**Background**

A regional health service fits below-elbow amputees through its own prosthetic workshops. Many adults there want a powered hand that two skin electrodes open and close, but the hands on offer take too much of the fitting budget. The service will tender for the bare mechanism of a myoelectric hand in one adult size, with its wrist. Battery, electrodes, inner shell and glove come from existing contracts.

**Goals**

- Thumb, index and middle finger meet in a three-point pinch of 90 N.
- The grip holds without current and carries a 2 kg object, whichever way the wrist is turned.
- The tips open at least 80 mm and close fully within 1 second.
- A closed hand holds against 110 N, yet can be forced open undamaged by 250 N.
- The wearer's other hand alone turns the wrist without end, in steps of 10° or less, and takes the prosthesis off.
- It runs at 50 dB(A) or less at 1 m.
- It makes 500 grips a day, with two years between overhauls.

**Constraints**

- 300 hands a year. Production cost is at most €1,500 each, with tooling under €8,000 in all.
- Mass is at most 450 g, with the wrist and its connection.
- At most 140 mm from the wrist's rear face to the open fingertips, and 80 mm across the hand.
- The supply is a 7.2 V two-cell battery in the forearm, 3 A at most. The electrodes give 0 to 5 V, and a broken wire must stop the hand.
- The forearm's end plate has four M4 screws on a 24 mm circle. The visible wrist is 50 mm across. The forearm's lead ends in a four-way plug of 2.54 mm pitch.
- The inner shell grips a smooth, unbroken rim 3 mm thick, 45 mm from back to palm and up to 75 mm across.
- The glove keeps water out.

---

**Three tips and one motor**

The pinch sets the torque, and the closing time sets the speed. Both must come from 7.2 V and 3 A.

The two fingers stay rigid and turn together on one pivot, 39 mm ahead of the wrist plate. The thumb turns the other way on its own pivot. A second motor for the thumb would add 46 g, another gear train and cost, so a link ties the thumb to the fingers instead. The fingers travel 53° and the thumb about 55°. The tips go from touching to about 95 mm apart.

The worst place is the closed hand. The load sits 62.8 mm from the finger pivot and 47 mm from the thumb's, so 90 N asks 5.65 N m and 4.23 N m. There the link's levers are 12.85 mm at the fingers and 10.5 mm at the thumb. The drive must therefore give the fingers 5.65 + 4.23 × 12.85/10.5 = 10.8 N m.

A coreless motor of 22 by 24 mm gives 20.4 mN m at 3 A and runs at 9,400 rpm with the train free. I allow 65% efficiency. The pinch then needs a ratio of at least 10.8/(0.0204 × 0.65) = 815. Closing 53° in one second allows at most 9,400 × 6/53 = 1,064. There is a window, so one speed is enough. I choose 941, which gives 12.5 N m and 60° a second.

**Folding the drive into the palm**

The motor is 24 mm long and the gearbox housing 26 mm. In line with the forearm they take 50 mm where the pivot leaves 39. The hand grows from 126 to 137 mm, and a bevel pair pushes it past 140. End to end across the hand, they add 50 mm to the 34 mm of frame, digits and plate, which is over 80. So they lie side by side across the palm, joined by a toothed belt. The mechanism is then 67 mm wide, and 69 mm with the wrist ring.

From the motor the stages are:

- belt, 2:1
- friction planetary, 6:1
- toothed planetary, 4.4:1
- spur pair, 4:1
- 11-tooth pinion on a sector of a 49-tooth wheel, 4.45:1

The friction stage is there for noise, because it runs where teeth would whine. Three rollers run between a 3 mm sun and a thin steel ring, which is stretched 0.07 mm over them and presses each with an estimated 210 N. At 3 A each roller passes 40.8/1.5/3 = 9.1 N, a traction of 0.043. The grease gives at least 0.07. Each stage is proved at 60 N mm before the housing closes over it.

At the slow end the forces are high. When the clutch slips, the sector's teeth carry 15.6 N m/19.6 mm = 800 N on 5.6 mm of width at module 0.8. That is about 500 MPa at the root, so the last two gear pairs are case-hardened 16MnCr5.

**A grip that locks and still gives way**

A worm would hold the grip without current, but it would drag the train's efficiency to about 35%. The ratio would have to be 1,510, which is too slow. I use a coil of wire that presses outward in a steel bore. Drive from the motor winds it smaller and frees it; force from the fingers jams it. Its drag is an estimated 16 N mm, of the 245 that the motor brings there at 3 A.

A lock alone would let a caught hand break. So the large gear is held on the output shaft by two bronze cones of 20°, pressed by three disc springs. At 900 N and a friction of 0.07 they slip at 2 × 900 × 0.07 × 9.5 mm/sin 20° = 3.5 N m. The pinch needs 10.8/4.45 = 2.4 and the motor stalls at 2.8, so the motor stalls first. An 8 mm spanner reaches the nut from the palm. An ear on the lower clutch plate meets the frame and ends the opening.

The link takes the worst of a forced thumb, an estimated 2,200 N. It bows round its neighbours, so it also bends. At 2.5 by 5.7 mm, with the push 1.95 mm off centre, it sees 154 + 317 = 470 MPa. It is stainless 420, laser-cut and hardened to 44 HRC. The 4 mm cross pin takes the same force in single shear, 175 MPa, and is turned from hardened and tempered 420 bar.

**What 300 a year asks of the pieces**

The tooling limit rules out casting dies for the metal parts. The frame is milled from 6061 in one piece, with the far plate, the wrist foot and the board's seat. The near plate is 3 mm 5052 sheet, laser-cut and pressed. Its ear rises 5.5 mm to pass the index finger. Fingers and thumb are milled from 7075. Shafts, bushes and most gears are turned, with hobbed teeth on the outside gears. Covers, knob, spool and grommet are printed in PA12, which needs no mould. Moulds are spent only on the rubber tip caps.

Motor, belt, 683 ball bearings, disc and wave springs, standoffs, dowels, switch and coaxial connector are bought. The belt pulls with an estimated 6 N, so the motor is the version with ball bearings, good for 8.

**A wrist worked by the other hand**

A cable straight through the wrist would wind up, and would have to be unplugged. A four-band coaxial plug turns without end and pulls straight out, so the contacts part as the hand comes off. The lead's four 1.1 mm wires lie on a spool that turns with the hand.

Two discs with 48 facing teeth give steps of 7.5°. The closed tips lie 46 mm off the wrist's axis, so 2 kg held sideways turns it with 19.6 × 0.046 = 0.9 N m. One wave spring presses with 70 to 100 N. At a mean radius of 18.5 mm on 30° flanks, with some friction, that would hold 0.94 to 1.35 N m, and a swing of the arm could turn the wrist and drop the load. So two springs lie nested, and hold 1.9 to 2.7 N m.

A 7075 ring, 42 mm across, carries the forearm's four M4 threads and enters the 50 mm wrist ring. A split spring ring turns three lugs 1 mm deep behind its front land. A thumb slider works it, and it clicks home open as well as shut, so one hand can then draw the prosthesis off. The wrist plate is an oval of 45 by 66.5 mm with a smooth rim for the inner shell.

**Building and opening it again**

Carrier, planets and standoffs go into the upturned frame. The friction stage, lock and motor are built on the drive plate and screwed on as one unit. The belt is tensioned by sliding the motor in its slots. Then come the clutch, the digits on their axles, the near plate, the wrist and the board. The coupling first lies out on its lead for a bench trial, and I draw it so. Afterwards the wires are wound on the spool and the hub is screwed over them as a lid. For service, two screws open the belt cover and two the board.

**Check against the brief**

- Pinch 90 N: to be tested. By calculation it is 104 N with the hand closed, and it reaches 90 as long as the train's efficiency stays above 56%. The motor's continuous 1 A gives only 34 N, so a firm grip is a short pulse that the lock then holds.
- Holding without current: to be tested. The clutch passes 0.2 N m to the lock, which should hold about 1.
- 2 kg: to be tested. At 90 N the pinch needs a friction of 0.11, with the object's centre between the tips. The wrist's steps hold from 1.9 N m where the load at rest asks 0.9, so a swing of the arm may double the load. That is to be tried with 2 kg on a moving arm. So is turning the wrist, which takes the other hand up to 2.7 N m, or 40 N on each side of the 67 mm palm.
- Opening: met, about 95 mm where 80 is asked.
- Closing: to be tested. It takes 0.88 s at full speed, which leaves 0.12 s for starting.
- Forcing open: missed for now. The clutch alone gives 130 N, and friction in the train should make it 170 to 210. If the cones' grease fails and friction reaches 0.11, it passes 250. Before release the cones need a grease or a facing that keeps their slip torque between 110/130 = 0.85 and 250/210 = 1.19 times its value as set, proved by a wear test over the two years between overhauls. The model doesn't yet have this grease or facing.
- Wrist steps: met, 360/48 = 7.5° against a limit of 10°, without end. One-handed release: to be tested, at about 10 N on the slider.
- Noise and two years' duty: to be tested. The friction stage lives on 0.07 mm of stretch and its grease, so its rollers must be graded.
- Mass: to be tested on the scales; the estimate is about 370 g.
- Size: met. Of the 140 mm allowed it takes 126 to the wrist ring's rear face, or 136 to the flange's with the coupling plugged in. Of the 80 mm across it takes 69, or 72 where a turned wrist brings the catch's slider to the side.
- Supply and signals: to be tested with the finished board. It limits current to 3 A, and pulled-down inputs read a broken wire as stop.
- Forearm and shell interfaces: met, with four M4 threads on a 24 mm circle, a 50 mm wrist ring, a four-way header of 2.54 mm pitch, and an unbroken rim 3 mm thick, 45 by 66.5 mm.
- Cost and tooling: not costed. The single motor, the printed covers, the bought springs and the absence of casting dies serve them. Before release, the pieces and their assembly must be priced at 300 a year against €1,500 a hand, and the caps' moulds and the near plate's press tool against €8,000.

design.py (build123d, millimetres) builds the pieces and their assembly, and ends with product, the parts list, where each made piece names the folder of its shop programs. Its other words: bodies: what moves as one, the first standing still; joins: how the copies of a body hold; joints: a tree, each at 0 in the pose drawn; holds_by: the pair that keeps a setting, or hand, or load; stops: copies that meet at the end of a range; loops: pins that close a linkage; couples: gears, screws, belts and cables; followers: pushed along until they touch; springs: their two ends; cables: drawn only; order: each copy with the way it comes from, and how far; show: about six seconds of the product at work; stands: false if it is held, hung or bolted down; mounted: what a wall, door or bench holds; comes_out: pulls right out; planet: wheels on a carrier; bends: pressed aside as the other moves; part_of: the larger machine; yearly: how many are made in a year; spec: the ratings, loads, sizes and flows of such a product; drives: what moves each axis; tools: tool points with their payload. Part 1 of 3:

FILE: design.py
import math

from build123d import *

# A myoelectric hand lying on its little-finger side: x runs toward the elbow from the wrist plate's front face,
# y toward the back of the hand, z across the hand.


# ---------------------------------------------------------------- drawing aids

def along(origin, heading, ahead, left=0):
    """The point so far ahead of origin, and so far to the left."""
    c, s = math.cos(math.radians(heading)), math.sin(math.radians(heading))
    return origin[0] + ahead * c - left * s, origin[1] + ahead * s + left * c


def bearing_to(a, b):
    return math.degrees(math.atan2(b[1] - a[1], b[0] - a[0]))


def outline(*corners, z=0):
    """A face through corners (x, y) or (x, y, radius), counterclockwise."""
    points, rounds = [Vector(c[0], c[1], z) for c in corners], []
    for k, (p, corner) in enumerate(zip(points, corners)):
        back, on = (points[k - 1] - p).normalized(), (points[(k + 1) % len(points)] - p).normalized()
        radius, half = corner[2] if len(corner) > 2 else 0, math.radians(back.get_angle(on)) / 2
        reach, rise = radius / math.tan(half), radius / math.sin(half) - radius
        rounds.append((p + back * reach, p + (back + on).normalized() * rise, p + on * reach))
    return joined(rounds)


def wrap(*circles, z=0):
    """A face like a band round circles (x, y, radius), counterclockwise; it passes inside those of negative radius."""
    ways = [bearing_to(a, b) + math.degrees(math.asin((a[2] - b[2]) / math.dist(a[:2], b[:2]))) for a, b in zip(circles, circles[1:] + circles[:1])]
    rounds = []
    for k, (x, y, radius) in enumerate(circles):
        turn = (ways[k] - ways[k - 1]) % 360 - 360 * (radius < 0)
        rounds.append([Vector(*along((x, y), ways[k - 1] + turn * part, 0, -radius), z) for part in (0, 0.5, 1)])
    return joined(rounds)


def joined(rounds):
    edges = []
    for (start, middle, end), following in zip(rounds, rounds[1:] + rounds[:1]):
        if (start - end).length > 1e-6:
            edges.append(Edge.make_three_point_arc(start, middle, end))
        if (end - following[0]).length > 1e-6:
            edges.append(Edge.make_line(end, following[0]))
    return Face(Wire(edges))


def stepped(start, *steps, leads=(0, 0)):
    """A turned contour as (diameter, z) points, from steps (diameter, z of its end); leads chamfer its ends, negative in a bore."""
    points = []
    for diameter, end in steps:
        points += [(diameter, start), (diameter, end)]
        start = end
    (d0, z0), (d1, z1), (low, high) = points[0], points[-1], leads
    return [(d0 - 2 * low, z0)] * bool(low) + [(d0, z0 + abs(low)), *points[1:-1], (d1, z1 - abs(high))] + [(d1 - 2 * high, z1)] * bool(high)


def section(outside, inside=None):
    """The half section between two turned contours, ready to revolve about z."""
    inside = inside or [(0, outside[0][1]), (0, outside[-1][1])]
    return Face(Wire.make_polygon([(d / 2, 0, z) for d, z in outside + inside[::-1]]))


def tip_diameter(module, teeth, shift):
    return module * (teeth + 2 + 2 * shift)


def toothed(module, teeth, shift, backlash, z=0, addendum=1, dedendum=1.25):
    """An involute wheel of 20 degrees with a tooth on +x."""
    angle = math.radians(20)
    base, root, tip = module * teeth / 2 * math.cos(angle), module * (teeth / 2 + shift - dedendum), module * (teeth / 2 + shift + addendum)
    involute = lambda a: math.tan(a) - a
    half = lambda r: math.degrees((math.pi / 2 + 2 * shift * math.tan(angle) - backlash / module) / teeth + involute(angle) - involute(math.acos(min(base / r, 1))))
    radii = [max(base, root) + (tip - max(base, root)) * part for part in (0, 0.15, 0.4, 0.7, 1)]
    at, pitch, edges = lambda r, a: Vector(*along((0, 0), a, r), z), 360 / teeth, []
    for middle in (k * pitch for k in range(teeth)):
        for side in (-1, 1):
            edges.append(Edge.make_spline([at(r, middle + side * half(r)) for r in radii]))
            if root < base:
                edges.append(Edge.make_line(at(root, middle + side * half(root)), at(base, middle + side * half(root))))
        edges.append(Edge.make_three_point_arc(at(tip, middle - half(tip)), at(tip, middle), at(tip, middle + half(tip))))
        edges.append(Edge.make_three_point_arc(at(root, middle + half(root)), at(root, middle + pitch / 2), at(root, middle + pitch - half(root))))
    return Face(Wire(edges))


def meshed(turn, teeth, way, other_teeth):
    """How far a wheel is turned to mesh with one that is turned so, and from which it lies that way."""
    return way + 180 + 180 / other_teeth + (way - turn) * teeth / other_teeth


ORIGIN = (0, 0)
UP = (Align.CENTER, Align.CENTER, Align.MIN)
DOWN = (Align.CENTER, Align.CENTER, Align.MAX)
LEAD = 0.3  # lead-in chamfers
PRESS = 0.02  # interference of press fits
TIGHT = 0.04  # of those over 6 across, and of broached squares
RUN = 0.03  # play of running fits, off the shaft
SLIP = 0.01  # play of pins that locate, off the pin
SEAT = 0.005  # interference of a ball bearing's ring
PLASTIC_PRESS, PLASTIC_RUN = 0.08, 0.15  # interference and play in acetal
M2_CLEAR, M25_CLEAR, M3_CLEAR, M4_CLEAR, M3_SINK_D = 2.4, 2.9, 3.4, 4.5, 6.8

# ---------------------------------------------------------------- layout

WRIST_Z = 44  # the wrist's axis above the belt cover
FINGER_AXIS = (-39, 6.5)
THUMB_AXIS = (-32.5, -30.5)
OPENING, CLOSING = 20, 33  # finger travel from the pose as drawn: 95 mm open, tips touching

# Gears: module, teeth, profile shift. All teeth run in MoS2 grease, and those of the last two stages are case-hardened
SECTOR, OUTPUT_PINION = (0.8, 49, -0.4), (0.8, 11, 0.4)
LARGE_GEAR, CARRIER_PINION = (0.5, 48, -0.3), (0.5, 12, 0.3)
SUN, PLANET, RING = (0.3, 15, 0), (0.3, 18, 0), (0.3, 51, 0)
BACKLASH, FINE_BACKLASH = 0.04, 0.02
FRICTION_SUN_D, ROLLER_D = 3, 6
FRICTION_RING_D = FRICTION_SUN_D + 2 * ROLLER_D
INPUT_TEETH, MOTOR_TEETH, BELT_TEETH, BELT_PITCH, BELT_W = 24, 12, 40, 2, 3  # 2GT belt
BELT_CENTRES = 21.66  # follows from the belt's 80 mm
PLANETARY_RATIO = 1 + RING[1] / SUN[1]
FRICTION_RATIO = 1 + FRICTION_RING_D / FRICTION_SUN_D
RATIO = SECTOR[1] / OUTPUT_PINION[1] * LARGE_GEAR[1] / CARRIER_PINION[1] * PLANETARY_RATIO * FRICTION_RATIO * INPUT_TEETH / MOTOR_TEETH

OUTPUT_WAY, GEARBOX_WAY, MOTOR_WAY = -30, 200, 18  # from each shaft of the train to the next
OUTPUT_AXIS = along(FINGER_AXIS, OUTPUT_WAY, SECTOR[0] * (SECTOR[1] + OUTPUT_PINION[1]) / 2)
GEARBOX_AXIS = along(OUTPUT_AXIS, GEARBOX_WAY, LARGE_GEAR[0] * (LARGE_GEAR[1] + CARRIER_PINION[1]) / 2)
MOTOR_AXIS = along(GEARBOX_AXIS, MOTOR_WAY, BELT_CENTRES)
POSTS = [(-29.5, 3.3), (-35.6, -23.6), (-19, -19.5)]  # the last one's screw is sunk, to let a spanner pass to the clutch

# Levels across the hand, at which the frame, the shafts and the gearbox are drawn
DRIVE_PLATE_Z, DRIVE_PLATE_T = 6, 2
POST_M, POST_PITCH, POST_L, POST_AF, POST_DEPTH = 3, 0.5, 25, 5.5, 6  # hexagon standoff
MOTOR_Z = DRIVE_PLATE_Z + DRIVE_PLATE_T
FRAME_Z, FRAME_T = MOTOR_Z + POST_L, 3
FRAME_TOP = FRAME_Z + FRAME_T
BUSH_FLANGE_T, FINGER_T, FINGER_SPACING = 1, 4, 20
MIDDLE_Z = FRAME_TOP + BUSH_FLANGE_T + FINGER_T / 2
INDEX_Z = MIDDLE_Z + FINGER_SPACING
THUMB_Z = MIDDLE_Z + FINGER_SPACING / 2
THUMB_HUB_W = 13
PLATE_T = 3
PLATE_Z = THUMB_Z + THUMB_HUB_W / 2 + BUSH_FLANGE_T
EAR_Z = INDEX_Z + FINGER_T / 2 + BUSH_FLANGE_T

# ---------------------------------------------------------------- digits

AXLE_D, SPIGOT_D, BUSH_D, BUSH_FLANGE_D, BUSH_L = 6, 4.5, 7.5, 9.5, 6.4
CROSS_PIN, CROSS_PIN_D, CROSS_PIN_HEAD = (-12.5, -3), 4, (6.3, 1.5)  # from the finger's axis
CRANK_L, CRANK_WAY, CRANK_R, LINK_PIN_D = 11.5, 60, 4, 4
CRANK = along(ORIGIN, CRANK_WAY, CRANK_L)
LINK_FROM = (FINGER_AXIS[0] + CROSS_PIN[0], FINGER_AXIS[1] + CROSS_PIN[1])
LINK_TO = along(THUMB_AXIS, CRANK_WAY, CRANK_L)
LINK_L, LINK_T, LINK_ROOM, LINK_BUSH_D, LINK_EYE_D = math.dist(LINK_FROM, LINK_TO), 2.5, 3, 5.5, LINK_PIN_D + 0.05

FINGER_ROOT_R, FINGER_BEND, FINGER_TIP_WAY = 7, 215, 238
BEAD_START, BEAD_W, BEAD_H, BEAD_R = (-20, 2.8), 5.2, 2.1, 2
KNUCKLE = along(BEAD_START, 180, 18.5)
FINGER_JOINT = along(KNUCKLE, FINGER_BEND, 19)
FINGER_MOUTH = along(FINGER_JOINT, FINGER_TIP_WAY, 5.5)  # where the cap begins
FINGER_TANG = (2.8, 1.7, 7.5)  # half widths at the cap's mouth and at the end, length
# Caps: distance from the mouth, the two sides, and the width across the hand
FINGER_CAP = [(0, -3.8, 3.8, 9.5), (3, -4.1, 4.2, 11.5), (6, -3.9, 4.4, 12.4), (8.5, -3.4, 3.9, 11.8), (10.5, -2.9, 2.3, 9.8), (11.9, -2.3, 0.5, 6.6), (12.6, -1.6, -0.7, 3)]
THUMB_CAP = [(0, -4.2, 4.2, 13), (3, -4.6, 4.5, 15), (6, -4.8, 4.4, 16), (9, -4.3, 4, 15.5), (12, -3.1, 2.9, 13), (14, -2, 1.8, 9.5), (15.2, -0.7, 0.6, 5)]
GLUE = 0.05

THUMB_T, THUMB_EDGE_R, THUMB_HUB_R = 8, 1, 4.5
THUMB_MOUTH, THUMB_TIP_WAY, THUMB_TANG = (-18.3, -36.3), 216, (3, 1.9, 9)
FLUTES, FLUTE_D, FLUTE_DEPTH = [((-3.2, -11), (-14.4, -30.6)), ((1.2, -9.5), (-11.8, -32.3))], 3, 1.1
FORK_FLOOR, FORK_W = 6, 2.8


def tang(mouth, way, sizes, back=0):
    """The corners of a digit's end, from the right side round to the left."""
    wide, narrow, length = sizes
    start = wide + (wide - narrow) * back / length
    right, left = along(mouth, way, -back, -start), along(mouth, way, -back, start)
    return right, (*along(mouth, way, length, -narrow), 1.5), (*along(mouth, way, length, narrow), 1.5), left


def finger_outline():
    back, end_a, end_b, palm = tang(FINGER_MOUTH, FINGER_TIP_WAY, FINGER_TANG, 5.5)
    r = FINGER_ROOT_R
    return outline((r, -r, r), (r, r, r), (-39.5, r, 8), (*back, 10), end_a, end_b, (*palm, 6), (-38.5, -1.2, 10), (-28.5, -1.5, 12), (-16, -r, 5))


def bead_outline():
    with BuildSketch() as bead:
        with BuildLine() as ridge:
            FilletPolyline(BEAD_START, KNUCKLE, FINGER_JOINT, along(FINGER_MOUTH, FINGER_TIP_WAY, -BEAD_W / 2 - 0.3), radius=7)
        SlotArc(ridge.wire(), BEAD_W)
    return bead.face()


def make_finger():
    with BuildPart() as finger:
        extrude(bead_outline(), FINGER_T / 2 + BEAD_H, both=True)
        fillet(finger.edges().filter_by(Plane.XY), BEAD_R)
        extrude(finger_outline(), FINGER_T / 2, both=True)
        Hole(BUSH_D / 2)
        with Locations(CROSS_PIN):
            Hole(CROSS_PIN_D / 2)
    return finger.part


def thumb_outline():
    palm, end_a, end_b, back = tang(THUMB_MOUTH, THUMB_TIP_WAY, THUMB_TANG, 4.5)
    crank = [(*along(CRANK, CRANK_WAY, CRANK_R, side * CRANK_R), CRANK_R - 0.1) for side in (-1, 1)]
    return outline(*crank, (-5.3, 2.2, 6), (-8.9, -15.5, 30), (*palm, 5), end_a, end_b, (*back, 8), (3.6, -12.6, 25), (8.6, 3, 20))


def make_thumb():
    with BuildPart() as thumb:
        extrude(thumb_outline(), THUMB_T / 2, both=True)
        fillet(thumb.edges().filter_by(Plane.XY), THUMB_EDGE_R)
        Cylinder(THUMB_HUB_R, THUMB_HUB_W)
        for start, end in FLUTES:
            for side in (-1, 1):
                way = Vector(*end) - Vector(*start)
                plane = Plane((Vector(*start) + Vector(*end)) / 2 + (0, 0, side * (THUMB_T / 2 + FLUTE_D / 2 - FLUTE_DEPTH)), way, (0, 0, side))
                with BuildSketch(plane):
                    SlotCenterToCenter(way.length, FLUTE_D)
                    split(bisect_by=Plane.XZ)
                revolve(axis=Axis(plane.origin, way), mode=Mode.SUBTRACT)
        with Locations(Location(along(ORIGIN, CRANK_WAY, FORK_FLOOR + 10), CRANK_WAY)):
            Box(20, 30, FORK_W, mode=Mode.SUBTRACT)  # fork for the link
        Hole(BUSH_D / 2)
        with Locations(CRANK):
            Hole((LINK_PIN_D - PRESS) / 2)
    return thumb.part


def cap_sections(rows):
    """A cap's sections along z; x lies in the plane in which the digit swings."""
    faces = []
    for z, low, high, width in rows:
        r, middle = (high - low) / 2, (high + low) / 2
        faces.append(wrap((middle, r - width / 2, r), (middle, width / 2 - r, r), z=z))
    return faces


def socket_outline(sizes):
    wide, narrow, length = sizes
    return Plane.XZ * outline(*tang(ORIGIN, 90, (wide + GLUE, narrow + GLUE, length + GLUE), 1))


def make_finger_cap():
    with BuildPart() as cap:
        loft(cap_sections(FINGER_CAP))
        extrude(socket_outline(FINGER_TANG), FINGER_T / 2 + GLUE, both=True, mode=Mode.SUBTRACT)
    return cap.part


def make_thumb_cap():
    with BuildPart() as cap:
        loft(cap_sections(THUMB_CAP))
        extrude(socket_outline(THUMB_TANG), THUMB_T / 2 + GLUE, both=True, mode=Mode.SUBTRACT)
    return cap.part


# ---------------------------------------------------------------- side plate and frame

EAR_R, RAMP_R, FOOT_BEND_R, FOOT_EDGE_Z = 9.5, 23.5, 3, 46.5
FOOT_Y = (-15.3, 7.3)
PLATE_HOLES = [((-29.7, 2.6), 4.7), ((-23.5, 5), 5), ((-8, -4.5), 5), ((-11, -15.5), 5), ((-29.8, -15.5), 4.5)]
BEARING_SCREW_M, BEARING_SCREW_PITCH, BEARING_SCREW_HEAD, SPOT_FACE_D = 7, 0.5, (10, 3), 10.4
BEARING_SCREW_L = PLATE_T + 0.1  # its end takes the output pinion's thrust
BEARING_SCREW_PILOT, BEARING_SCREW_RELIEF = (7.2, 1), 0.4  # the pilot's diameter and length
WRIST_SCREWS = [(y, h) for h in (6.5, -6.5) for y in (4, -8)]  # y and height from the wrist's axis: two in the side plate, two in the frame


def side_plate_outline():
    return outline((0, FOOT_Y[0]), (0, FOOT_Y[1]), (-15, FOOT_Y[1], 15), (-24.5, 11, 15), (-43.2, 11, 4.2), (-43.2, 0.5, 6), (-40, -4, 8), (-36.6, -16.5, 15), (-36.6, -38.3, 4.2), (-PLATE_T - FOOT_BEND_R, FOOT_Y[0] - 2.2), (-PLATE_T, FOOT_Y[0]))


def side_plate_form(lift):
    """All that lies under the pressed sheet: under its inner face at lift 0, under its outer face at lift PLATE_T."""
    shift = (PLATE_T - lift) * math.tan(math.atan2(EAR_Z - PLATE_Z, RAMP_R - EAR_R) / 2)
    with BuildPart() as form:
        extrude(Plane.XZ * outline((-70, 35), (lift - PLATE_T, 35), (lift - PLATE_T, PLATE_Z + lift, FOOT_BEND_R + lift), (-70, PLATE_Z + lift)), 50, both=True)
        ramp = outline((0, PLATE_Z), (RAMP_R + 2, PLATE_Z - 1), (RAMP_R + 2, PLATE_Z + lift), (RAMP_R - shift, PLATE_Z + lift, 5 + PLATE_T - lift), (EAR_R - shift, EAR_Z + lift, 5 + lift), (0, EAR_Z + lift))
        revolve(Pos(*FINGER_AXIS) * (Plane.XZ * ramp), Axis((*FINGER_AXIS, 0), (0, 0, 1)))
    return form.part


def make_side_plate():
    outer, inner = side_plate_form(PLATE_T), side_plate_form(0)
    with BuildPart() as plate:
        add(outer)
        add(inner, mode=Mode.SUBTRACT)
        extrude(Pos(0, 0, FOOT_EDGE_Z) * side_plate_outline(), 25, mode=Mode.INTERSECT)
        for place, diameter in [*PLATE_HOLES, (FINGER_AXIS, SPIGOT_D), (THUMB_AXIS, SPIGOT_D), (OUTPUT_AXIS, BEARING_SCREW_M)]:
            with Locations((*place, PLATE_Z - 1)):
                Cylinder(diameter / 2, 12, align=UP, mode=Mode.SUBTRACT)
        with Locations((*OUTPUT_AXIS, PLATE_Z + PLATE_T)):
            Cylinder(SPOT_FACE_D / 2, 5, align=UP, mode=Mode.SUBTRACT)
            Cylinder(BEARING_SCREW_PILOT[0] / 2, BEARING_SCREW_PILOT[1] + 0.1, align=DOWN, mode=Mode.SUBTRACT)
        with Locations(Plane.YZ):
            with Locations(*[(y, WRIST_Z + h) for y, h in WRIST_SCREWS[:2]]):
                Hole(3 / 2, PLATE_T + 1)  # M3
    return plate.part


# The frame lies behind the side plate
BLOCK_TOP, FOOT_T, WALL_TOP, RIM_T, RIM_R = 41, 5.3, 49.5, 1.8, 1.5
BLOCK_Y, WALL_Y, BACK_Y, RIM_Y = 6.3, 7.6, 9, 13.3
BLOCK_X, RIM_X, POST_X = -31.3, -28.4, -26.5
WRIST_TAP = 6
THUMB_BOSS_R, THUMB_BOSS_TOP = 4.5, THUMB_Z - THUMB_HUB_W / 2 - BUSH_FLANGE_T
GEAR_BOSS_R, GEAR_BOSS_TOP, CLUTCH_ROOM_R = 6.5, 42.7, 10.3
STOP_WAY = GEARBOX_WAY - math.degrees(math.asin(GEAR_BOSS_R / math.dist(OUTPUT_AXIS, GEARBOX_AXIS)))  # from the output axis, the boss's flank that ends opening
CARRIER_JOURNAL_D, CARRIER_BUSH_D = 5, 7
OUTPUT_BUSH_D, OUTPUT_BUSH_FLANGE, OUTPUT_BUSH_ROOM = 5.5, (9.5, 0.75), 10  # its flange lies flush with the floor
HOUSING_D, REGISTER_DEPTH = 20, 1
HOUSING_PIN_WAY, HOUSING_PIN_R, PIN_D = 130, 9.5, 2
HOUSING_PIN = along(GEARBOX_AXIS, HOUSING_PIN_WAY, HOUSING_PIN_R)
BOARD_SCREWS, BOARD_TAP = [(-23, 38), (-7, 35.3)], 3.5  # x, z
SWITCH_AT, SWITCH_PIN_PITCH, SWITCH_PIN_ROOM = (-13.8, -37.3), 2.5, (2, 1.5)  # x, -z: between the screws, where the frame's back bears the board
SWITCH_PINS = [(SWITCH_AT[0], SWITCH_AT[1] + k * SWITCH_PIN_PITCH) for k in (-1, 0, 1)]


def frame_outline():
    return outline((0, FOOT_Y[0]), (0, BACK_Y), (-33.5, BACK_Y, 3), (-36, 11.3, 3), (-43.8, 11.3, 4.6), (-43.8, 3, 6), (-42.3, -3, 6), (-43.6, -13, 12), (-39.3, -22, 10), (-37, -39, 4.6), (-FOOT_T, -18, 5))


def block_outline():
    return outline((0, FOOT_Y[0]), (0, RIM_Y), (RIM_X, RIM_Y), (RIM_X, BACK_Y, 2.6), (BLOCK_X, BACK_Y), (BLOCK_X, BLOCK_Y), (-FOOT_T, BLOCK_Y, 7), (-FOOT_T, FOOT_Y[0]), z=FRAME_TOP)


def gear_boss_outline():
    """Its flanks point at the output axis, and it is hollowed for the clutch."""
    band = wrap((*GEARBOX_AXIS, GEAR_BOSS_R), (*OUTPUT_AXIS, 0))
    with BuildSketch() as boss:
        add(band)
        with Locations(OUTPUT_AXIS):
            Circle(CLUTCH_ROOM_R, mode=Mode.SUBTRACT)
    return boss.face()


def wall_outline():
    return outline((0, WALL_Y), (0, RIM_Y), (RIM_X, RIM_Y), (RIM_X, BACK_Y, 2.6), (BLOCK_X, BACK_Y), (BLOCK_X, BLOCK_Y), (POST_X, BLOCK_Y), (POST_X + 3, WALL_Y, 4), z=BLOCK_TOP)


def make_frame():
    gear_boss = Pos(0, 0, FRAME_TOP) * gear_boss_outline()
    with BuildPart() as frame:
        extrude(Pos(0, 0, FRAME_Z) * frame_outline(), FRAME_T)
        extrude(block_outline(), BLOCK_TOP - FRAME_TOP)
        extrude(wall_outline(), WALL_TOP - BLOCK_TOP)
        fillet(frame.edges().filter_by(Axis.X).group_by(Axis.Z)[-1].sort_by(Axis.Y)[-1], RIM_R)
        extrude(outline((BLOCK_X, BACK_Y), (1, BACK_Y), (1, RIM_Y + 1), (BLOCK_X, RIM_Y + 1)), WALL_TOP - RIM_T, mode=Mode.SUBTRACT)  # room for the board
        extrude(gear_boss, GEAR_BOSS_TOP - FRAME_TOP, dir=(0, 0, 1))
        with Locations((*THUMB_AXIS, FRAME_TOP)):
            Cylinder(THUMB_BOSS_R, THUMB_BOSS_TOP - FRAME_TOP, align=UP)
        for place, diameter, depth in [(FINGER_AXIS, SPIGOT_D, 10), (THUMB_AXIS, SPIGOT_D, 10), (OUTPUT_AXIS, OUTPUT_BUSH_D, 10), (GEARBOX_AXIS, CARRIER_BUSH_D, 12), (GEARBOX_AXIS, HOUSING_D, REGISTER_DEPTH),
                                       (HOUSING_PIN, PIN_D - PRESS, FRAME_T), *[(post, M3_CLEAR, FRAME_T) for post in POSTS]]:
            with Locations((*place, FRAME_Z)):
                Cylinder(diameter / 2, depth, align=UP, mode=Mode.SUBTRACT)
        with Locations((*GEARBOX_AXIS, FRAME_Z)):
            Cone(HOUSING_D / 2 + LEAD, HOUSING_D / 2, LEAD, align=UP, mode=Mode.SUBTRACT)
        with Locations((*OUTPUT_AXIS, FRAME_TOP)):
            Cylinder(OUTPUT_BUSH_ROOM / 2, OUTPUT_BUSH_FLANGE[1], align=DOWN, mode=Mode.SUBTRACT)
        with Locations((*POSTS[-1], FRAME_TOP)):
            CounterSinkHole(M3_CLEAR / 2, M3_SINK_D / 2, FRAME_T, 90)
        with Locations(Plane.YZ):
            with Locations(*[(y, WRIST_Z + h) for y, h in WRIST_SCREWS[2:]]):
                Hole(3 / 2, WRIST_TAP)  # M3
        with Locations(Plane.XZ.offset(-BACK_Y)):
            with Locations(*BOARD_SCREWS):
                Hole(2 / 2, BOARD_TAP)  # M2
            with Locations(*[(x, -y) for x, y in SWITCH_PINS]):
                Hole(SWITCH_PIN_ROOM[0] / 2, SWITCH_PIN_ROOM[1])
    return frame.part


# ---------------------------------------------------------------- pivots and link

SPACER_Z = MIDDLE_Z + FINGER_T / 2
LINK_ROOM_Z = THUMB_Z - LINK_ROOM / 2
SECTOR_Z = LINK_ROOM_Z + LINK_ROOM
SECTOR_T = INDEX_Z - FINGER_T / 2 - SECTOR_Z
HUB_R, ARM_R, NECK_R = 5.5, 3.9, 4.2
SECTOR_TEETH = (1, 10)  # the first and the last tooth that the sector keeps, clockwise from +x
SECTOR_HOLES, SECTOR_HOLE_D = [along(ORIGIN, way, 12.3) for way in (-23, -57)], 5.5
SPACER_BORE, SPACER_SEAT, SPACER_PILOT = AXLE_D + 0.2, BUSH_L - FINGER_T + 0.6, (BUSH_D - SLIP, 2.5)
AXLE_M, AXLE_TAP, AXLE_DRILL = 3, 7, 8.5
END_PLAY, SPIGOT_SHORT = 0.1, 0.2  # at each end of a hub; the spigots end inside the plates, which the screws draw onto the shoulders
BUSH_OUTSIDE = stepped(END_PLAY - BUSH_FLANGE_T, (BUSH_FLANGE_D, 0), (BUSH_D + TIGHT, BUSH_L), leads=(0.2, LEAD))
BUSH_INSIDE = stepped(END_PLAY - BUSH_FLANGE_T, (AXLE_D + RUN + TIGHT, BUSH_L), leads=(-0.2, -0.2))  # pressing closes it to a running fit
LINK_BUSH_OUTSIDE = stepped(0, (LINK_BUSH_D - RUN, LINK_ROOM), leads=(0.15, 0.15))
LINK_BUSH_INSIDE = stepped(0, (CROSS_PIN_D, LINK_ROOM))
CROSS_PIN_GRIP, CROSS_PIN_TAIL = FINGER_SPACING + FINGER_T, 3.8
CROSS_PIN_THREAD_END = 1.5 - CROSS_PIN_GRIP
CROSS_PIN_OUTSIDE = stepped(-CROSS_PIN_GRIP - CROSS_PIN_TAIL, (CROSS_PIN_D - SLIP, 0), CROSS_PIN_HEAD, leads=(0.45, 0.4))
FINGER_SHOULDERS, THUMB_SHOULDERS = (FRAME_TOP, EAR_Z), (THUMB_BOSS_TOP, PLATE_Z)


def make_pivot_bush():
    with BuildPart() as bush:
        revolve(section(BUSH_OUTSIDE, BUSH_INSIDE), Axis.Z)
    return bush.part


def axle_outside(shoulders):
    """Tight in the frame, a slip fit in the side plate."""
    low, high = shoulders
    return stepped(FRAME_Z + SPIGOT_SHORT, (SPIGOT_D + PRESS, low), (AXLE_D, high), (SPIGOT_D - SLIP, high + PLATE_T - SPIGOT_SHORT), leads=(0.2, 0.2))


def axle(shoulders):
    contour = axle_outside(shoulders)
    with BuildPart() as pin:
        revolve(section(contour), Axis.Z)
        with Locations(Plane.XY.offset(contour[-1][1]), Plane.YX.offset(-contour[0][1])):
            Cylinder(AXLE_M / 2, AXLE_TAP, align=DOWN, mode=Mode.SUBTRACT)
            Cylinder(2.5 / 2, AXLE_DRILL, align=DOWN, mode=Mode.SUBTRACT)
    return pin.part


def make_finger_axle():
    return axle(FINGER_SHOULDERS)


def make_thumb_axle():
    return axle(THUMB_SHOULDERS)


def make_cross_pin():
    with BuildPart() as pin:
        revolve(section(CROSS_PIN_OUTSIDE), Axis.Z)
    return pin.part


def make_link_bush():
    with BuildPart() as bush:
        revolve(section(LINK_BUSH_OUTSIDE, LINK_BUSH_INSIDE), Axis.Z)
    return bush.part


def link_outline():
    return wrap((0, 0, 4.4), (4, 0.2, 4), (12, -5.9, -5), (25, -9.4, -8.3), (LINK_L, 0, 3.7), (14, -1.2, 6))


def make_link():
    """Hardened to 44 HRC, it bears 5500 N; a thumb that is forced puts 2200 N on it before the clutch slips."""
    with BuildPart() as link:
        extrude(link_outline(), LINK_T)
        Hole(LINK_BUSH_D / 2)
        with Locations((LINK_L, 0)):
            Hole(LINK_EYE_D / 2)
    return link.part


def spacer_outline():
    return wrap((0, 0, HUB_R), (*CROSS_PIN, ARM_R))


def make_finger_spacer():
    """Its pilot enters the sector's bore, which keeps the two pivot bushes in line."""
    with BuildPart() as spacer:
        extrude(spacer_outline(), LINK_ROOM_Z - SPACER_Z)
        Cylinder(NECK_R, SECTOR_Z - SPACER_Z, align=UP)
        with Locations((0, 0, SECTOR_Z - SPACER_Z)):
            Cylinder(SPACER_PILOT[0] / 2, SPACER_PILOT[1], align=UP)
        chamfer(spacer.edges().sort_by(Axis.Z)[-1], 0.2)
        Hole(SPACER_BORE / 2)
        Cylinder(BUSH_D / 2, SPACER_SEAT, align=UP, mode=Mode.SUBTRACT)
        with Locations(CROSS_PIN):
            Hole(CROSS_PIN_D / 2)
    return spacer.part


def sector_outline():
    """The blank: hub, arm and a rim at the teeth's tips."""
    pitch, tip = 360 / SECTOR[1], tip_diameter(*SECTOR) / 2
    first, last = (0.5 - SECTOR_TEETH[0]) * pitch, (-0.5 - SECTOR_TEETH[1]) * pitch
    way = bearing_to(ORIGIN, CROSS_PIN)
    arm = [(*along(CROSS_PIN, way, ARM_R, side * (ARM_R - 0.3)), ARM_R - 0.5) for side in (-1, 1)]
    web = outline((*along(ORIGIN, first, 16), 6), (0.8, HUB_R + 0.7, HUB_R), *arm, (-0.5, -6, 3.5), (*along(ORIGIN, last, 16), 3), along(ORIGIN, last, 30), along(ORIGIN, first, 30))
    with BuildSketch() as blank:
        add(web)
        Circle(tip, mode=Mode.INTERSECT)
    return blank.face()


def make_sector_gear():
    with BuildPart() as sector:
        extrude(sector_outline(), SECTOR_T)
        extrude(toothed(*SECTOR, BACKLASH), SECTOR_T, dir=(0, 0, 1), mode=Mode.INTERSECT)
        Hole(BUSH_D / 2)
        with Locations(CROSS_PIN):
            Hole(CROSS_PIN_D / 2)
        with Locations(*SECTOR_HOLES):
            Hole(SECTOR_HOLE_D / 2)
    return sector.part


# ---------------------------------------------------------------- output shaft and slip clutch
# Three disc springs in series press two bronze cones on the shaft's square into the large gear's rim, between two hard plates. The cones run in the gears' own grease.
# The nut is set until they slip at 3.5 N m, so that the motor stalls first, at 2.8; the pinch needs 2.4. At 20 degrees on a mean radius of 9.5 that takes
# 900 N at a friction of 0.07, as drawn, 1050 N at 0.06 and 570 N at 0.11; pressed flat, the springs give 1320.
# A spanner of 8 mm, 1.5 thick, reaches the nut from the palm over a flush floor. The shaft turns 236 degrees in all, so an ear on the lower plate is the opening stop.

JOURNAL_D, OUTPUT_FLOAT = 4, (0.15, 0.3)  # end play below and above
SEAT_D, SEAT_FLATS, SEAT_M, SEAT_PITCH, SEAT_RELIEF = 7.4, 6, 6, 0.75, (5, 1.1)
DISC_SPRING, DISC_SPRINGS, DISC_CONE = (16, 8.2, 0.9), 3, 0.12  # outside, inside, thickness; the cone's height as fitted, 0.35 when free
DISC_HEIGHT = DISC_SPRING[2] + DISC_CONE
CLUTCH_D, STOP_WASHER_T, CLUTCH_PLATE_T = 20, 1.5, 2
CONE_MOUTH_D, CONE_ANGLE, CONE_DEPTH, CONE_WEAR = 19.4, 20, 1.1, 0.4  # a cone lies so deep in the gear, and may sink in so much further
CLUTCH_WASHER_T, GEAR_RECESS = CONE_DEPTH + CONE_WEAR, CONE_DEPTH + CONE_WEAR
cone_diameter = lambda depth: CONE_MOUTH_D - 2 * depth * math.tan(math.radians(CONE_ANGLE))
CLUTCH_WASHER_OUTSIDE = [(cone_diameter(CONE_DEPTH), -CONE_DEPTH), (CONE_MOUTH_D, 0), (CONE_MOUTH_D, CONE_WEAR)]
LARGE_GEAR_Z, LARGE_GEAR_W = GEAR_BOSS_TOP + 0.7, 4
CLUTCH_Z, CLUTCH_PLATE_Z = LARGE_GEAR_Z - CONE_WEAR - STOP_WASHER_T, LARGE_GEAR_Z + LARGE_GEAR_W + CONE_WEAR
OUTPUT_TEETH = (CLUTCH_PLATE_Z + CLUTCH_PLATE_T, PLATE_Z + PLATE_T - BEARING_SCREW_L - OUTPUT_FLOAT[1])
SEAT_Z, SQUARE_Z, OUTPUT_END = FRAME_TOP + OUTPUT_FLOAT[0], CLUTCH_Z - 0.1, PLATE_Z + 3.2
SEAT_THREAD_END = SQUARE_Z - SEAT_RELIEF[1]
OUTPUT_OUTSIDE = stepped(FRAME_Z, (JOURNAL_D - RUN, SEAT_Z), (SEAT_M - RUN, SEAT_THREAD_END), (SEAT_RELIEF[0], SQUARE_Z), (SEAT_D - RUN, OUTPUT_TEETH[0]),
                         (tip_diameter(*OUTPUT_PINION), OUTPUT_TEETH[1]), (JOURNAL_D - RUN, OUTPUT_END), leads=(LEAD, LEAD))
NUT_FLATS, NUT_HEXAGON, NUT_FLANGE = 8, 1.4, (10.5, 0.5)  # across flats and high; diameter and thickness
NUT_FACE_Z, NUT_END = CLUTCH_Z - DISC_SPRINGS * DISC_HEIGHT, CLUTCH_Z - 0.6
NUT_Z = NUT_FACE_Z - NUT_FLANGE[1] - NUT_HEXAGON
NUT_OUTSIDE = stepped(NUT_Z, (NUT_FLANGE[0], NUT_FACE_Z), (DISC_SPRING[1] - 0.2, NUT_END), leads=(0, 0.1))
NUT_INSIDE = stepped(NUT_Z, (SEAT_M, NUT_END))
GEAR_HOLES, GEAR_HOLE_D, GEAR_HOLE_R = 8, 2, 6
GEAR_INSIDE = [(CONE_MOUTH_D, 0), (cone_diameter(GEAR_RECESS), GEAR_RECESS), *stepped(GEAR_RECESS, (SEAT_D, LARGE_GEAR_W - GEAR_RECESS)),
               (cone_diameter(GEAR_RECESS), LARGE_GEAR_W - GEAR_RECESS), (CONE_MOUTH_D, LARGE_GEAR_W)]
OUTPUT_TURN = meshed(0, SECTOR[1], OUTPUT_WAY, OUTPUT_PINION[1])
STOP_EAR, STOP_EAR_WAY = (12.2, 5), STOP_WAY - OUTPUT_TURN - OPENING * SECTOR[1] / OUTPUT_PINION[1]  # reach and width; its flank lies on the boss at full opening
BEARING_SCREW_THREAD = (-BEARING_SCREW_L, -BEARING_SCREW_PILOT[1] - BEARING_SCREW_RELIEF)
BEARING_SCREW_OUTSIDE = stepped(-BEARING_SCREW_L, (BEARING_SCREW_M, BEARING_SCREW_THREAD[1]), (BEARING_SCREW_M - 0.7, -BEARING_SCREW_PILOT[1]), (BEARING_SCREW_PILOT[0] - SLIP, 0),
                                BEARING_SCREW_HEAD, leads=(0.2, 0.8))
BEARING_SCREW_BORE, BEARING_SCREW_SLOT = 4, (1.2, 1)


def cut_teeth(gear, backlash, span):
    """The gaps between a wheel's teeth, as a solid to take from its blank."""
    with BuildPart() as gaps:
        with Locations((0, 0, span[0])):
            Cylinder(tip_diameter(*gear) / 2 + 1, span[1] - span[0], align=UP)
        extrude(toothed(*gear, backlash, z=span[0], addendum=1.05), span[1] - span[0], dir=(0, 0, 1), mode=Mode.SUBTRACT)
    return gaps.part


def make_output_pinion():
    gaps = cut_teeth(OUTPUT_PINION, BACKLASH, OUTPUT_TEETH)
    with BuildPart() as shaft:
        revolve(section(OUTPUT_OUTSIDE), Axis.Z)
        add(gaps, mode=Mode.SUBTRACT)
        with Locations((0, 0, SQUARE_Z)):
            with PolarLocations(SEAT_FLATS / 2 + 1, 4):
                Box(2, 8, OUTPUT_TEETH[0] - SQUARE_Z, align=UP, mode=Mode.SUBTRACT)
    return shaft.part


def make_large_gear():
    with BuildPart() as gear:
        extrude(toothed(*LARGE_GEAR, BACKLASH), LARGE_GEAR_W, dir=(0, 0, 1))
        revolve(section(GEAR_INSIDE), Axis.Z, mode=Mode.SUBTRACT)  # a seat for each cone, and a thin web between them
        with PolarLocations(GEAR_HOLE_R, GEAR_HOLES):
            Hole(GEAR_HOLE_D / 2)
    return gear.part


def make_clutch_nut():
    """Its neck guides the disc springs, which bear on its flange."""
    with BuildPart() as part:
        revolve(section(NUT_OUTSIDE, NUT_INSIDE), Axis.Z)
        with Locations((0, 0, NUT_Z)):
            with PolarLocations(NUT_FLATS / 2 + 1, 6, 30):
                Box(2, NUT_FLATS, NUT_HEXAGON, align=UP, mode=Mode.SUBTRACT)
    return part.part


def clutch_plate_hole():
    with BuildSketch() as hole:
        Circle((SEAT_D + 0.15) / 2)
        Rectangle(SEAT_FLATS + 0.1, SEAT_FLATS + 0.1, mode=Mode.INTERSECT)
    return hole.face()


def make_clutch_washer():
    """A cone, drawn from the face of the gear in which it lies."""
    hole = clutch_plate_hole()
    with BuildPart() as washer:
        revolve(section(CLUTCH_WASHER_OUTSIDE), Axis.Z)
        extrude(hole, CLUTCH_WASHER_T, both=True, mode=Mode.SUBTRACT)
    return washer.part


def make_clutch_plate():
    hole = clutch_plate_hole()
    with BuildPart() as plate:
        Cylinder(CLUTCH_D / 2, CLUTCH_PLATE_T, align=UP)
        extrude(hole, CLUTCH_PLATE_T, mode=Mode.SUBTRACT)
    return plate.part


def stop_washer_outline():
    reach, width = STOP_EAR
    ear = outline(*[along(ORIGIN, STOP_EAR_WAY, ahead, left) for ahead, left in ((0, 0), (0, -width), (reach - 1.3, -width), (reach, 0))])
    with BuildSketch() as washer:
        Circle(CLUTCH_D / 2)
        add(ear)
    return washer.face()


def make_stop_washer():
    with BuildPart() as washer:
        extrude(stop_washer_outline(), STOP_WASHER_T, dir=(0, 0, 1))
        extrude(clutch_plate_hole(), STOP_WASHER_T, mode=Mode.SUBTRACT)
    return washer.part


def make_bearing_screw():
    """A threaded bush with the output pinion's upper journal inside. Its pilot centres it and takes the 680 N across the axis; the thread only keeps it in."""
    with BuildPart() as screw:
        revolve(section(BEARING_SCREW_OUTSIDE), Axis.Z)
        with Locations((0, 0, -BEARING_SCREW_L)):
            Cylinder(JOURNAL_D / 2, BEARING_SCREW_BORE, align=UP, mode=Mode.SUBTRACT)
        with Locations((0, 0, BEARING_SCREW_HEAD[1])):
            Box(20, *BEARING_SCREW_SLOT, align=DOWN, mode=Mode.SUBTRACT)
    return screw.part


# ---------------------------------------------------------------- gearbox: friction stage, reverse lock, planetary stage

BALL_BEARING = (3, 7, 3)  # 683
STAGE_D, LOCK_BORE_D, WAIST_D, SHOULDER_D = 18, 13.4, 17, 5.6
REGISTER_Z = FRAME_Z + REGISTER_DEPTH
CAP_TOP, LOCK_Z, STAGE_TOP, WEB_Z, SUN_BEARING_Z = 12.9, 16.1, 17.1, 23.2, 23.7
WASHER_Z, PLANET_WASHER_T = SUN_BEARING_Z + BALL_BEARING[2], 0.5
RING_Z, RING_W, PLANET_W, PLANET_PIN_L = WASHER_Z + PLANET_WASHER_T, 4, 3.5, 6
PLANET_Z, PLANET_R = RING_Z + 0.1, SUN[0] * (SUN[1] + PLANET[1]) / 2
CARRIER_Z, CARRIER_T, CARRIER_D = PLANET_Z + PLANET_W + 0.2, 2.6, 14
CARRIER_SQUARE, SUN_SQUARE, PLANET_BORE, PLANET_WASHER_D = 3.6, 2.2, PIN_D + 0.05, STAGE_D - 0.4
CARRIER_BUSH_L, CARRIER_BUSH_FLANGE, CARRIER_FLOAT = 7.6, (9, 0.5), 0.1  # turned to length, it takes the thrust at both ends; the end play at each
CARRIER_TEETH = (GEAR_BOSS_TOP + CARRIER_BUSH_FLANGE[1] + CARRIER_FLOAT, LARGE_GEAR_Z + LARGE_GEAR_W)
SUN_TEETH = (WASHER_Z + 0.3, PLANET_Z + PLANET_W)
WAIST, NOTCH = (18.5, 25), (2.1, 2.3)
HOUSING_OUTSIDE = stepped(MOTOR_Z, (HOUSING_D - RUN, WAIST[0]), (WAIST_D, WAIST[1]), (HOUSING_D - RUN, REGISTER_Z), leads=(0.2, 0.2))
LOCK_LEAD = 0.5  # the chamfer over which the lock spring is wound in
HOUSING_INSIDE = [*stepped(MOTOR_Z, (STAGE_D, STAGE_TOP), leads=(-LEAD, 0)),
                  *stepped(STAGE_TOP, (LOCK_BORE_D, WEB_Z), (SHOULDER_D, SUN_BEARING_Z), (BALL_BEARING[1] - SEAT, WASHER_Z), (STAGE_D, REGISTER_Z), leads=(-LOCK_LEAD, -LEAD))]
CARRIER_PINION_OUTSIDE = stepped(CARRIER_Z, (CARRIER_JOURNAL_D - RUN, CARRIER_TEETH[0]), (tip_diameter(*CARRIER_PINION), CARRIER_TEETH[1]), leads=(LEAD, 0))
CARRIER_BUSH_OUTSIDE = stepped(-CARRIER_BUSH_L, (CARRIER_BUSH_D + TIGHT, 0), CARRIER_BUSH_FLANGE, leads=(0.2, 0))
CARRIER_BUSH_INSIDE = stepped(-CARRIER_BUSH_L, (CARRIER_JOURNAL_D + RUN, CARRIER_BUSH_FLANGE[1]), leads=(-0.1, -0.2))  # pressing closes it to a running fit
CARRIER_HUB_TOP = GEAR_BOSS_TOP - CARRIER_BUSH_L - CARRIER_FLOAT
CARRIER_OUTSIDE = stepped(CARRIER_Z, (CARRIER_D, CARRIER_Z + CARRIER_T), (CARRIER_BUSH_D - 0.3, CARRIER_HUB_TOP), leads=(0.15, 0))
RING_OUTSIDE = stepped(0, (STAGE_D + TIGHT, RING_W), leads=(0.2, 0.2))

LOCK_OUTPUT_Z, LOCK_HUB_D, LOCK_HUB_TOP, LOCK_NECK_D, LOCK_NECK_BORE, LUG_R = 17.5, 6, 23, 4.3, 3.2, 5.7
SUN_SQUARE_TOP = SUN_BEARING_Z - 0.2
SUN_OUTSIDE = stepped(LOCK_OUTPUT_Z + 0.3, (BALL_BEARING[0] - SLIP, WASHER_Z), (3.7, SUN_TEETH[0]), (tip_diameter(*SUN), SUN_TEETH[1]), leads=(0.2, 0))
# The free coil is 0.55 larger than its bore, twice the coiling tolerance. It drags with 16 N mm and holds 1000, five times the clutch's share.
LOCK_WIRE, LOCK_TURNS, LOCK_PITCH, LOCK_PRELOAD = 0.7, 6 + 2 / 3, 0.74, 100  # preload: degrees by which it is wound up in the bore
TANG_BEND_R, TANG_L, TANG_PLAY = 1.2, 1.2, 0.6  # the play takes up 11 degrees of error between the tangs, either way
LOCK_COIL_R, TANG_WAY = (LOCK_BORE_D - LOCK_WIRE) / 2, 180 * (math.ceil(LOCK_TURNS) - LOCK_TURNS)
LOCK_SPRING_Z = LOCK_OUTPUT_Z + LOCK_WIRE / 2
DOG_R, DOG_TOP = (LOCK_HUB_D / 2 + 0.05, 5.2), LOCK_HUB_TOP
ROLLER_R, ROLLER_Z, ROLLER_W, ROLLER_BORE = (FRICTION_SUN_D + ROLLER_D) / 2, CAP_TOP + 0.05, 3, 3
ROLLER_CARRIER_D, ROLLER_CARRIER_T, ROLLER_POST_D, ROLLER_POST_L = 13, 1.3, ROLLER_BORE - 2 * RUN, 2.9
ROLLER_OUTSIDE, ROLLER_INSIDE = stepped(0, (ROLLER_D, ROLLER_W), leads=(0.2, 0.2)), stepped(0, (ROLLER_BORE, ROLLER_W))
# The thin ring floats, and is the stage's spring: stretched over the rollers, it presses each with 210 N (1700 MPa at the sun). At stall a roller passes 9.1 N,
# which takes a traction of 0.043, or 0.06 with 0.02 of the stretch lost; their traction grease gives 0.07 to 0.1. Rollers are graded to give the stretch within 0.005.
# Each pass bends the ring by 355 MPa either way, 500 at the rounded roots of its dogs, where it bears 700 for good.
FRICTION_RING_T, FRICTION_RING_W, FRICTION_PRELOAD = 0.9, 5, 0.07
RING_DOG, RING_DOG_ROOT = (2, 2.5), 1.5  # a dog's width and height, and the radius at its root
FRICTION_RING_Z, FRICTION_TRACK_D = ROLLER_Z + (ROLLER_W - FRICTION_RING_W) / 2, FRICTION_RING_D - FRICTION_PRELOAD
FRICTION_RING_OUTSIDE = stepped(-RING_DOG[1], (FRICTION_TRACK_D + 2 * FRICTION_RING_T, FRICTION_RING_W))
FRICTION_RING_INSIDE = stepped(-RING_DOG[1], (FRICTION_TRACK_D, FRICTION_RING_W), leads=(0, -0.2))
CAP_SHOULDER, CAP_BOSS_D, CAP_SLOT_R = FRICTION_RING_Z - 0.1, FRICTION_RING_D - 0.6, FRICTION_RING_D / 2 - 0.2
CAP_SLOT = (RING_DOG[0] + 0.2, CAP_SHOULDER - RING_DOG[1])  # for a dog: width, and the level of its floor
CAP_RELIEF = (RING_DOG[0] + 2 * RING_DOG_ROOT + 0.4, CAP_SHOULDER - RING_DOG_ROOT)  # for its roots
# The input shaft's inner rings are tight, and clamped with a spacer between its collar and the pulley. The outer rings slip into the cap, and float 0.1 about its rib;
# pressing the cap in takes 0.008 of their seats' play. That leaves the bearings 0.004 to 0.009 of their own.
BEARING_SPACER, BEARING_SLIP, BEARING_FLOAT = (4.3, 0.5), 0.015, 0.05  # diameter and width; play in the seat; end play at each side of the rib
INPUT_BEARING_Z = (DRIVE_PLATE_Z, DRIVE_PLATE_Z + BALL_BEARING[2] + BEARING_SPACER[1])
COLLAR_Z, CAP_SPIGOT_D = INPUT_BEARING_Z[1] + BALL_BEARING[2], 10
SPACER_RING_Z = INPUT_BEARING_Z[0] + BALL_BEARING[2]
BEARING_SPACER_OUTSIDE, BEARING_SPACER_INSIDE = stepped(0, BEARING_SPACER), stepped(0, (BALL_BEARING[0] + 0.05, BEARING_SPACER[1]))
CAP_RIB = (SPACER_RING_Z + BEARING_FLOAT, INPUT_BEARING_Z[1] - BEARING_FLOAT)
CAP_OUTSIDE = [*stepped(DRIVE_PLATE_Z, (CAP_SPIGOT_D - RUN, MOTOR_Z), (STAGE_D + TIGHT, CAP_SHOULDER), leads=(LEAD, LEAD)), *stepped(CAP_SHOULDER, (CAP_BOSS_D, CAP_TOP), leads=(0, 0.2))]
CAP_INSIDE = stepped(DRIVE_PLATE_Z, (BALL_BEARING[1] + BEARING_SLIP, CAP_RIB[0]), (SHOULDER_D, CAP_RIB[1]), (BALL_BEARING[1] + BEARING_SLIP, CAP_TOP), leads=(-0.2, -0.2))
PULLEY_Z, PULLEY_FLANGE_T, PULLEY_FACE = 1.5, 0.6, 3.4
FRICTION_SUN_OUTSIDE = stepped(PULLEY_Z, (BALL_BEARING[0] + SEAT, COLLAR_Z), (4.2, CAP_TOP - 0.05), (FRICTION_SUN_D, ROLLER_Z + ROLLER_W), leads=(0.2, 0.2))


def make_lock_housing():
    with BuildPart() as housing:
        revolve(section(HOUSING_OUTSIDE, HOUSING_INSIDE), Axis.Z)
        with Locations((HOUSING_PIN_R, 0, REGISTER_Z)):
            Box(4, *NOTCH, align=DOWN, mode=Mode.SUBTRACT)
    return housing.part

def make_carrier_pinion():
    gaps = cut_teeth(CARRIER_PINION, BACKLASH, CARRIER_TEETH)
    with BuildPart() as shaft:
        revolve(section(CARRIER_PINION_OUTSIDE), Axis.Z)
        add(gaps, mode=Mode.SUBTRACT)
        with Locations((0, 0, CARRIER_Z)):
            with PolarLocations((CARRIER_SQUARE + TIGHT) / 2 + 1, 4):
                Box(2, 6, CARRIER_HUB_TOP - CARRIER_Z, align=UP, mode=Mode.SUBTRACT)
    return shaft.part


def make_carrier_bush():
    with BuildPart() as bush:
        revolve(section(CARRIER_BUSH_OUTSIDE, CARRIER_BUSH_INSIDE), Axis.Z)
    return bush.part


def make_planet_carrier():
    with BuildPart() as carrier:
        revolve(section(CARRIER_OUTSIDE), Axis.Z)
        Box(CARRIER_SQUARE, CARRIER_SQUARE, 50, align=UP, mode=Mode.SUBTRACT)
        with PolarLocations(PLANET_R, 3):
            Hole((PIN_D - PRESS) / 2, 50)
    return carrier.part


def make_planet():
    with BuildPart() as planet:
        extrude(toothed(*PLANET, FINE_BACKLASH), PLANET_W, dir=(0, 0, 1))
        Hole(PLANET_BORE / 2)
    return planet.part


def ring_gear_hole():
    return toothed(*RING, -2 * FINE_BACKLASH, addendum=1.25, dedendum=0.75)


def make_ring_gear():
    with BuildPart() as ring:
        revolve(section(RING_OUTSIDE), Axis.Z)
        extrude(ring_gear_hole(), RING_W, dir=(0, 0, 1), mode=Mode.SUBTRACT)
    return ring.part


def make_planet_washer():
    with BuildPart() as washer:
        Cylinder(PLANET_WASHER_D / 2, PLANET_WASHER_T, align=UP)
        Hole(SHOULDER_D / 2)
    return washer.part


def make_sun_pinion():
    """Its bearing slides on, and is clamped against the shoulder by the lock output."""
    gaps = cut_teeth(SUN, FINE_BACKLASH, SUN_TEETH)
    with BuildPart() as shaft:
        revolve(section(SUN_OUTSIDE), Axis.Z)
        add(gaps, mode=Mode.SUBTRACT)
        with PolarLocations((SUN_SQUARE + PRESS) / 2 + 1, 4):
            Box(2, 4, SUN_SQUARE_TOP, align=UP, mode=Mode.SUBTRACT)
    return shaft.part


def between_tangs(offset):
    """The wedge whose flanks lie beside the spring's two tangs, so far from the radii at which its coil ends."""
    apex = (offset / math.sin(math.radians(TANG_WAY)), 0)
    return outline(apex, along(apex, -TANG_WAY, 12), along(apex, TANG_WAY, 12))


def lock_output_outline():
    wedge = between_tangs(TANG_BEND_R + LOCK_WIRE / 2 + TANG_PLAY)
    with BuildSketch() as shape:
        add(wedge)
        Circle(LUG_R, mode=Mode.INTERSECT)
        Circle(LOCK_HUB_D / 2)
        fillet(shape.vertices().sort_by(Axis.X)[:2], 0.8)
    return shape.face()


def make_lock_output():
    """Its lug pushes either tang back into the coil, which then jams in the bore."""
    with BuildPart() as output:
        extrude(Pos(0, 0, LOCK_OUTPUT_Z) * lock_output_outline(), LOCK_HUB_TOP - LOCK_OUTPUT_Z)
        with Locations((0, 0, LOCK_HUB_TOP)):
            Cylinder(LOCK_NECK_D / 2, SUN_BEARING_Z - LOCK_HUB_TOP, align=UP)
        Box(SUN_SQUARE, SUN_SQUARE, SUN_SQUARE_TOP, align=UP, mode=Mode.SUBTRACT)
        with Locations((0, 0, SUN_SQUARE_TOP)):
            Cylinder(LOCK_NECK_BORE / 2, 1, align=UP, mode=Mode.SUBTRACT)
    return output.part


def lock_spring_path():
    coil = Edge.make_helix(LOCK_PITCH, LOCK_PITCH * LOCK_TURNS, LOCK_COIL_R).rotate(Axis.Z, TANG_WAY)
    edges = [coil]
    for end, way in ((coil @ 0, -(coil % 0)), (coil @ 1, coil % 1)):
        inward = -Vector(end.X, end.Y).normalized()
        corner = end + (way + inward) * TANG_BEND_R
        edges += [Edge.make_tangent_arc(end, way, corner), Edge.make_line(corner, corner + inward * TANG_L)]
    return Wire(edges)


def make_lock_spring():
    path = lock_spring_path()
    with BuildPart() as spring:
        with BuildSketch(Plane(path @ 0, z_dir=path % 0)):
            Circle(LOCK_WIRE / 2)
        sweep(path=path)
    return spring.part


def dog_outline():
    wedge = between_tangs(TANG_BEND_R - LOCK_WIRE / 2 - TANG_PLAY)
    with BuildSketch() as dog:
        Circle(DOG_R[1])
        Circle(DOG_R[0], mode=Mode.SUBTRACT)
        add(wedge, mode=Mode.SUBTRACT)
    return dog.face()


def make_roller_carrier():
    """Its dog pulls either tang ahead, which winds the coil smaller and frees it."""
    with BuildPart() as carrier:
        with Locations((0, 0, LOCK_Z)):
            Cylinder(ROLLER_CARRIER_D / 2, ROLLER_CARRIER_T, align=UP)
            with PolarLocations(ROLLER_R, 3):
                Cylinder(ROLLER_POST_D / 2, ROLLER_POST_L, align=DOWN)
        extrude(Pos(0, 0, LOCK_Z + ROLLER_CARRIER_T) * dog_outline(), DOG_TOP - LOCK_Z - ROLLER_CARRIER_T)
    return carrier.part


def make_roller():
    with BuildPart() as roller:
        revolve(section(ROLLER_OUTSIDE, ROLLER_INSIDE), Axis.Z)
    return roller.part


def make_friction_ring():
    with BuildPart() as ring:
        revolve(section(FRICTION_RING_OUTSIDE, FRICTION_RING_INSIDE), Axis.Z)
        with BuildSketch(Plane.YZ):
            with Locations((0, -STAGE_D / 2)):
                with GridLocations(STAGE_D + RING_DOG[0], 0, 2, 1):
                    RectangleRounded(STAGE_D, STAGE_D, RING_DOG_ROOT)
        extrude(amount=STAGE_D, both=True, mode=Mode.SUBTRACT)  # this leaves two dogs
    return ring.part


def make_friction_sun():
    with BuildPart() as shaft:
        revolve(section(FRICTION_SUN_OUTSIDE), Axis.Z)
    return shaft.part


def make_bearing_spacer():
    with BuildPart() as spacer:
        revolve(section(BEARING_SPACER_OUTSIDE, BEARING_SPACER_INSIDE), Axis.Z)
    return spacer.part


def make_input_cap():
    with BuildPart() as cap:
        revolve(section(CAP_OUTSIDE, CAP_INSIDE), Axis.Z)
        for width, floor in (CAP_RELIEF, CAP_SLOT):
            with BuildSketch(Plane.XY.offset(floor)):
                with PolarLocations(CAP_SLOT_R + 2, 2):
                    SlotCenterToCenter(4, width)  # for the friction ring's dogs
            extrude(amount=CAP_TOP - floor, mode=Mode.SUBTRACT)
    return cap.part


# ---------------------------------------------------------------- motor and belt

MOTOR_D, MOTOR_L, MOTOR_PILOT, MOTOR_SHAFT_D, MOTOR_SCREW_R = 22, 24.2, (7, 1), 2, 8.5  # face of a 2224 coreless motor
MOTOR_FLAT = (0.7, 4.5)  # from the shaft's axis, and its length
MOTOR_SCREW_WAYS = [MOTOR_WAY + way for way in (-60, 60, 180)]
MOTOR_SCREWS = [along(MOTOR_AXIS, way, MOTOR_SCREW_R) for way in MOTOR_SCREW_WAYS]
MOTOR_TRAVEL = 0.6  # it slides along x in slots to tension the belt, whose length may be 0.5 off either way
MOTOR_LEAD_Z = MOTOR_Z + MOTOR_L - 3
BELT_LAND, BELT_BACK, BELT_TOOTH = 0.25, 0.38, [(0.22, 0.7), (0.48, 0.47), (0.65, 0)]  # 2GT profile
GROOVE_W, GROOVE_DEPTH = 1.3, 0.76
PULLEY_FACE_Z = PULLEY_Z + PULLEY_FLANGE_T
BELT_Z = PULLEY_FACE_Z + 0.05
pitch_radius = lambda teeth: teeth * BELT_PITCH / (2 * math.pi)
pulley_diameter = lambda teeth: 2 * (pitch_radius(teeth) - BELT_LAND)
BELT_SLANT = math.asin((pitch_radius(INPUT_TEETH) - pitch_radius(MOTOR_TEETH)) / BELT_CENTRES)
BELT_RUN = BELT_CENTRES * math.cos(BELT_SLANT)
INPUT_GROOVES, MOTOR_GROOVES = (PULLEY_FACE_Z, PULLEY_FACE_Z + PULLEY_FACE), (PULLEY_FACE_Z - 0.2, PULLEY_FACE_Z - 0.2 + PULLEY_FACE)
INPUT_PULLEY_OUTSIDE = stepped(PULLEY_Z, (17, INPUT_GROOVES[0]), (pulley_diameter(INPUT_TEETH), INPUT_GROOVES[1]), (4.3, DRIVE_PLATE_Z))
INPUT_PULLEY_INSIDE = stepped(PULLEY_Z, (BALL_BEARING[0] - PRESS, DRIVE_PLATE_Z))
MOTOR_PULLEY_OUTSIDE = stepped(MOTOR_GROOVES[0], (pulley_diameter(MOTOR_TEETH), MOTOR_GROOVES[1]), (9, MOTOR_GROOVES[1] + 0.5))
BELT_ROOM, COVER_WALL, COVER_EAR_T, POST_R = (9, 5.1), 1, 2, 3.8
COVER_SCREWS, COVER_EAR_R = [(-23.3, 3.3), (-26.8, -21.7)], 2.4
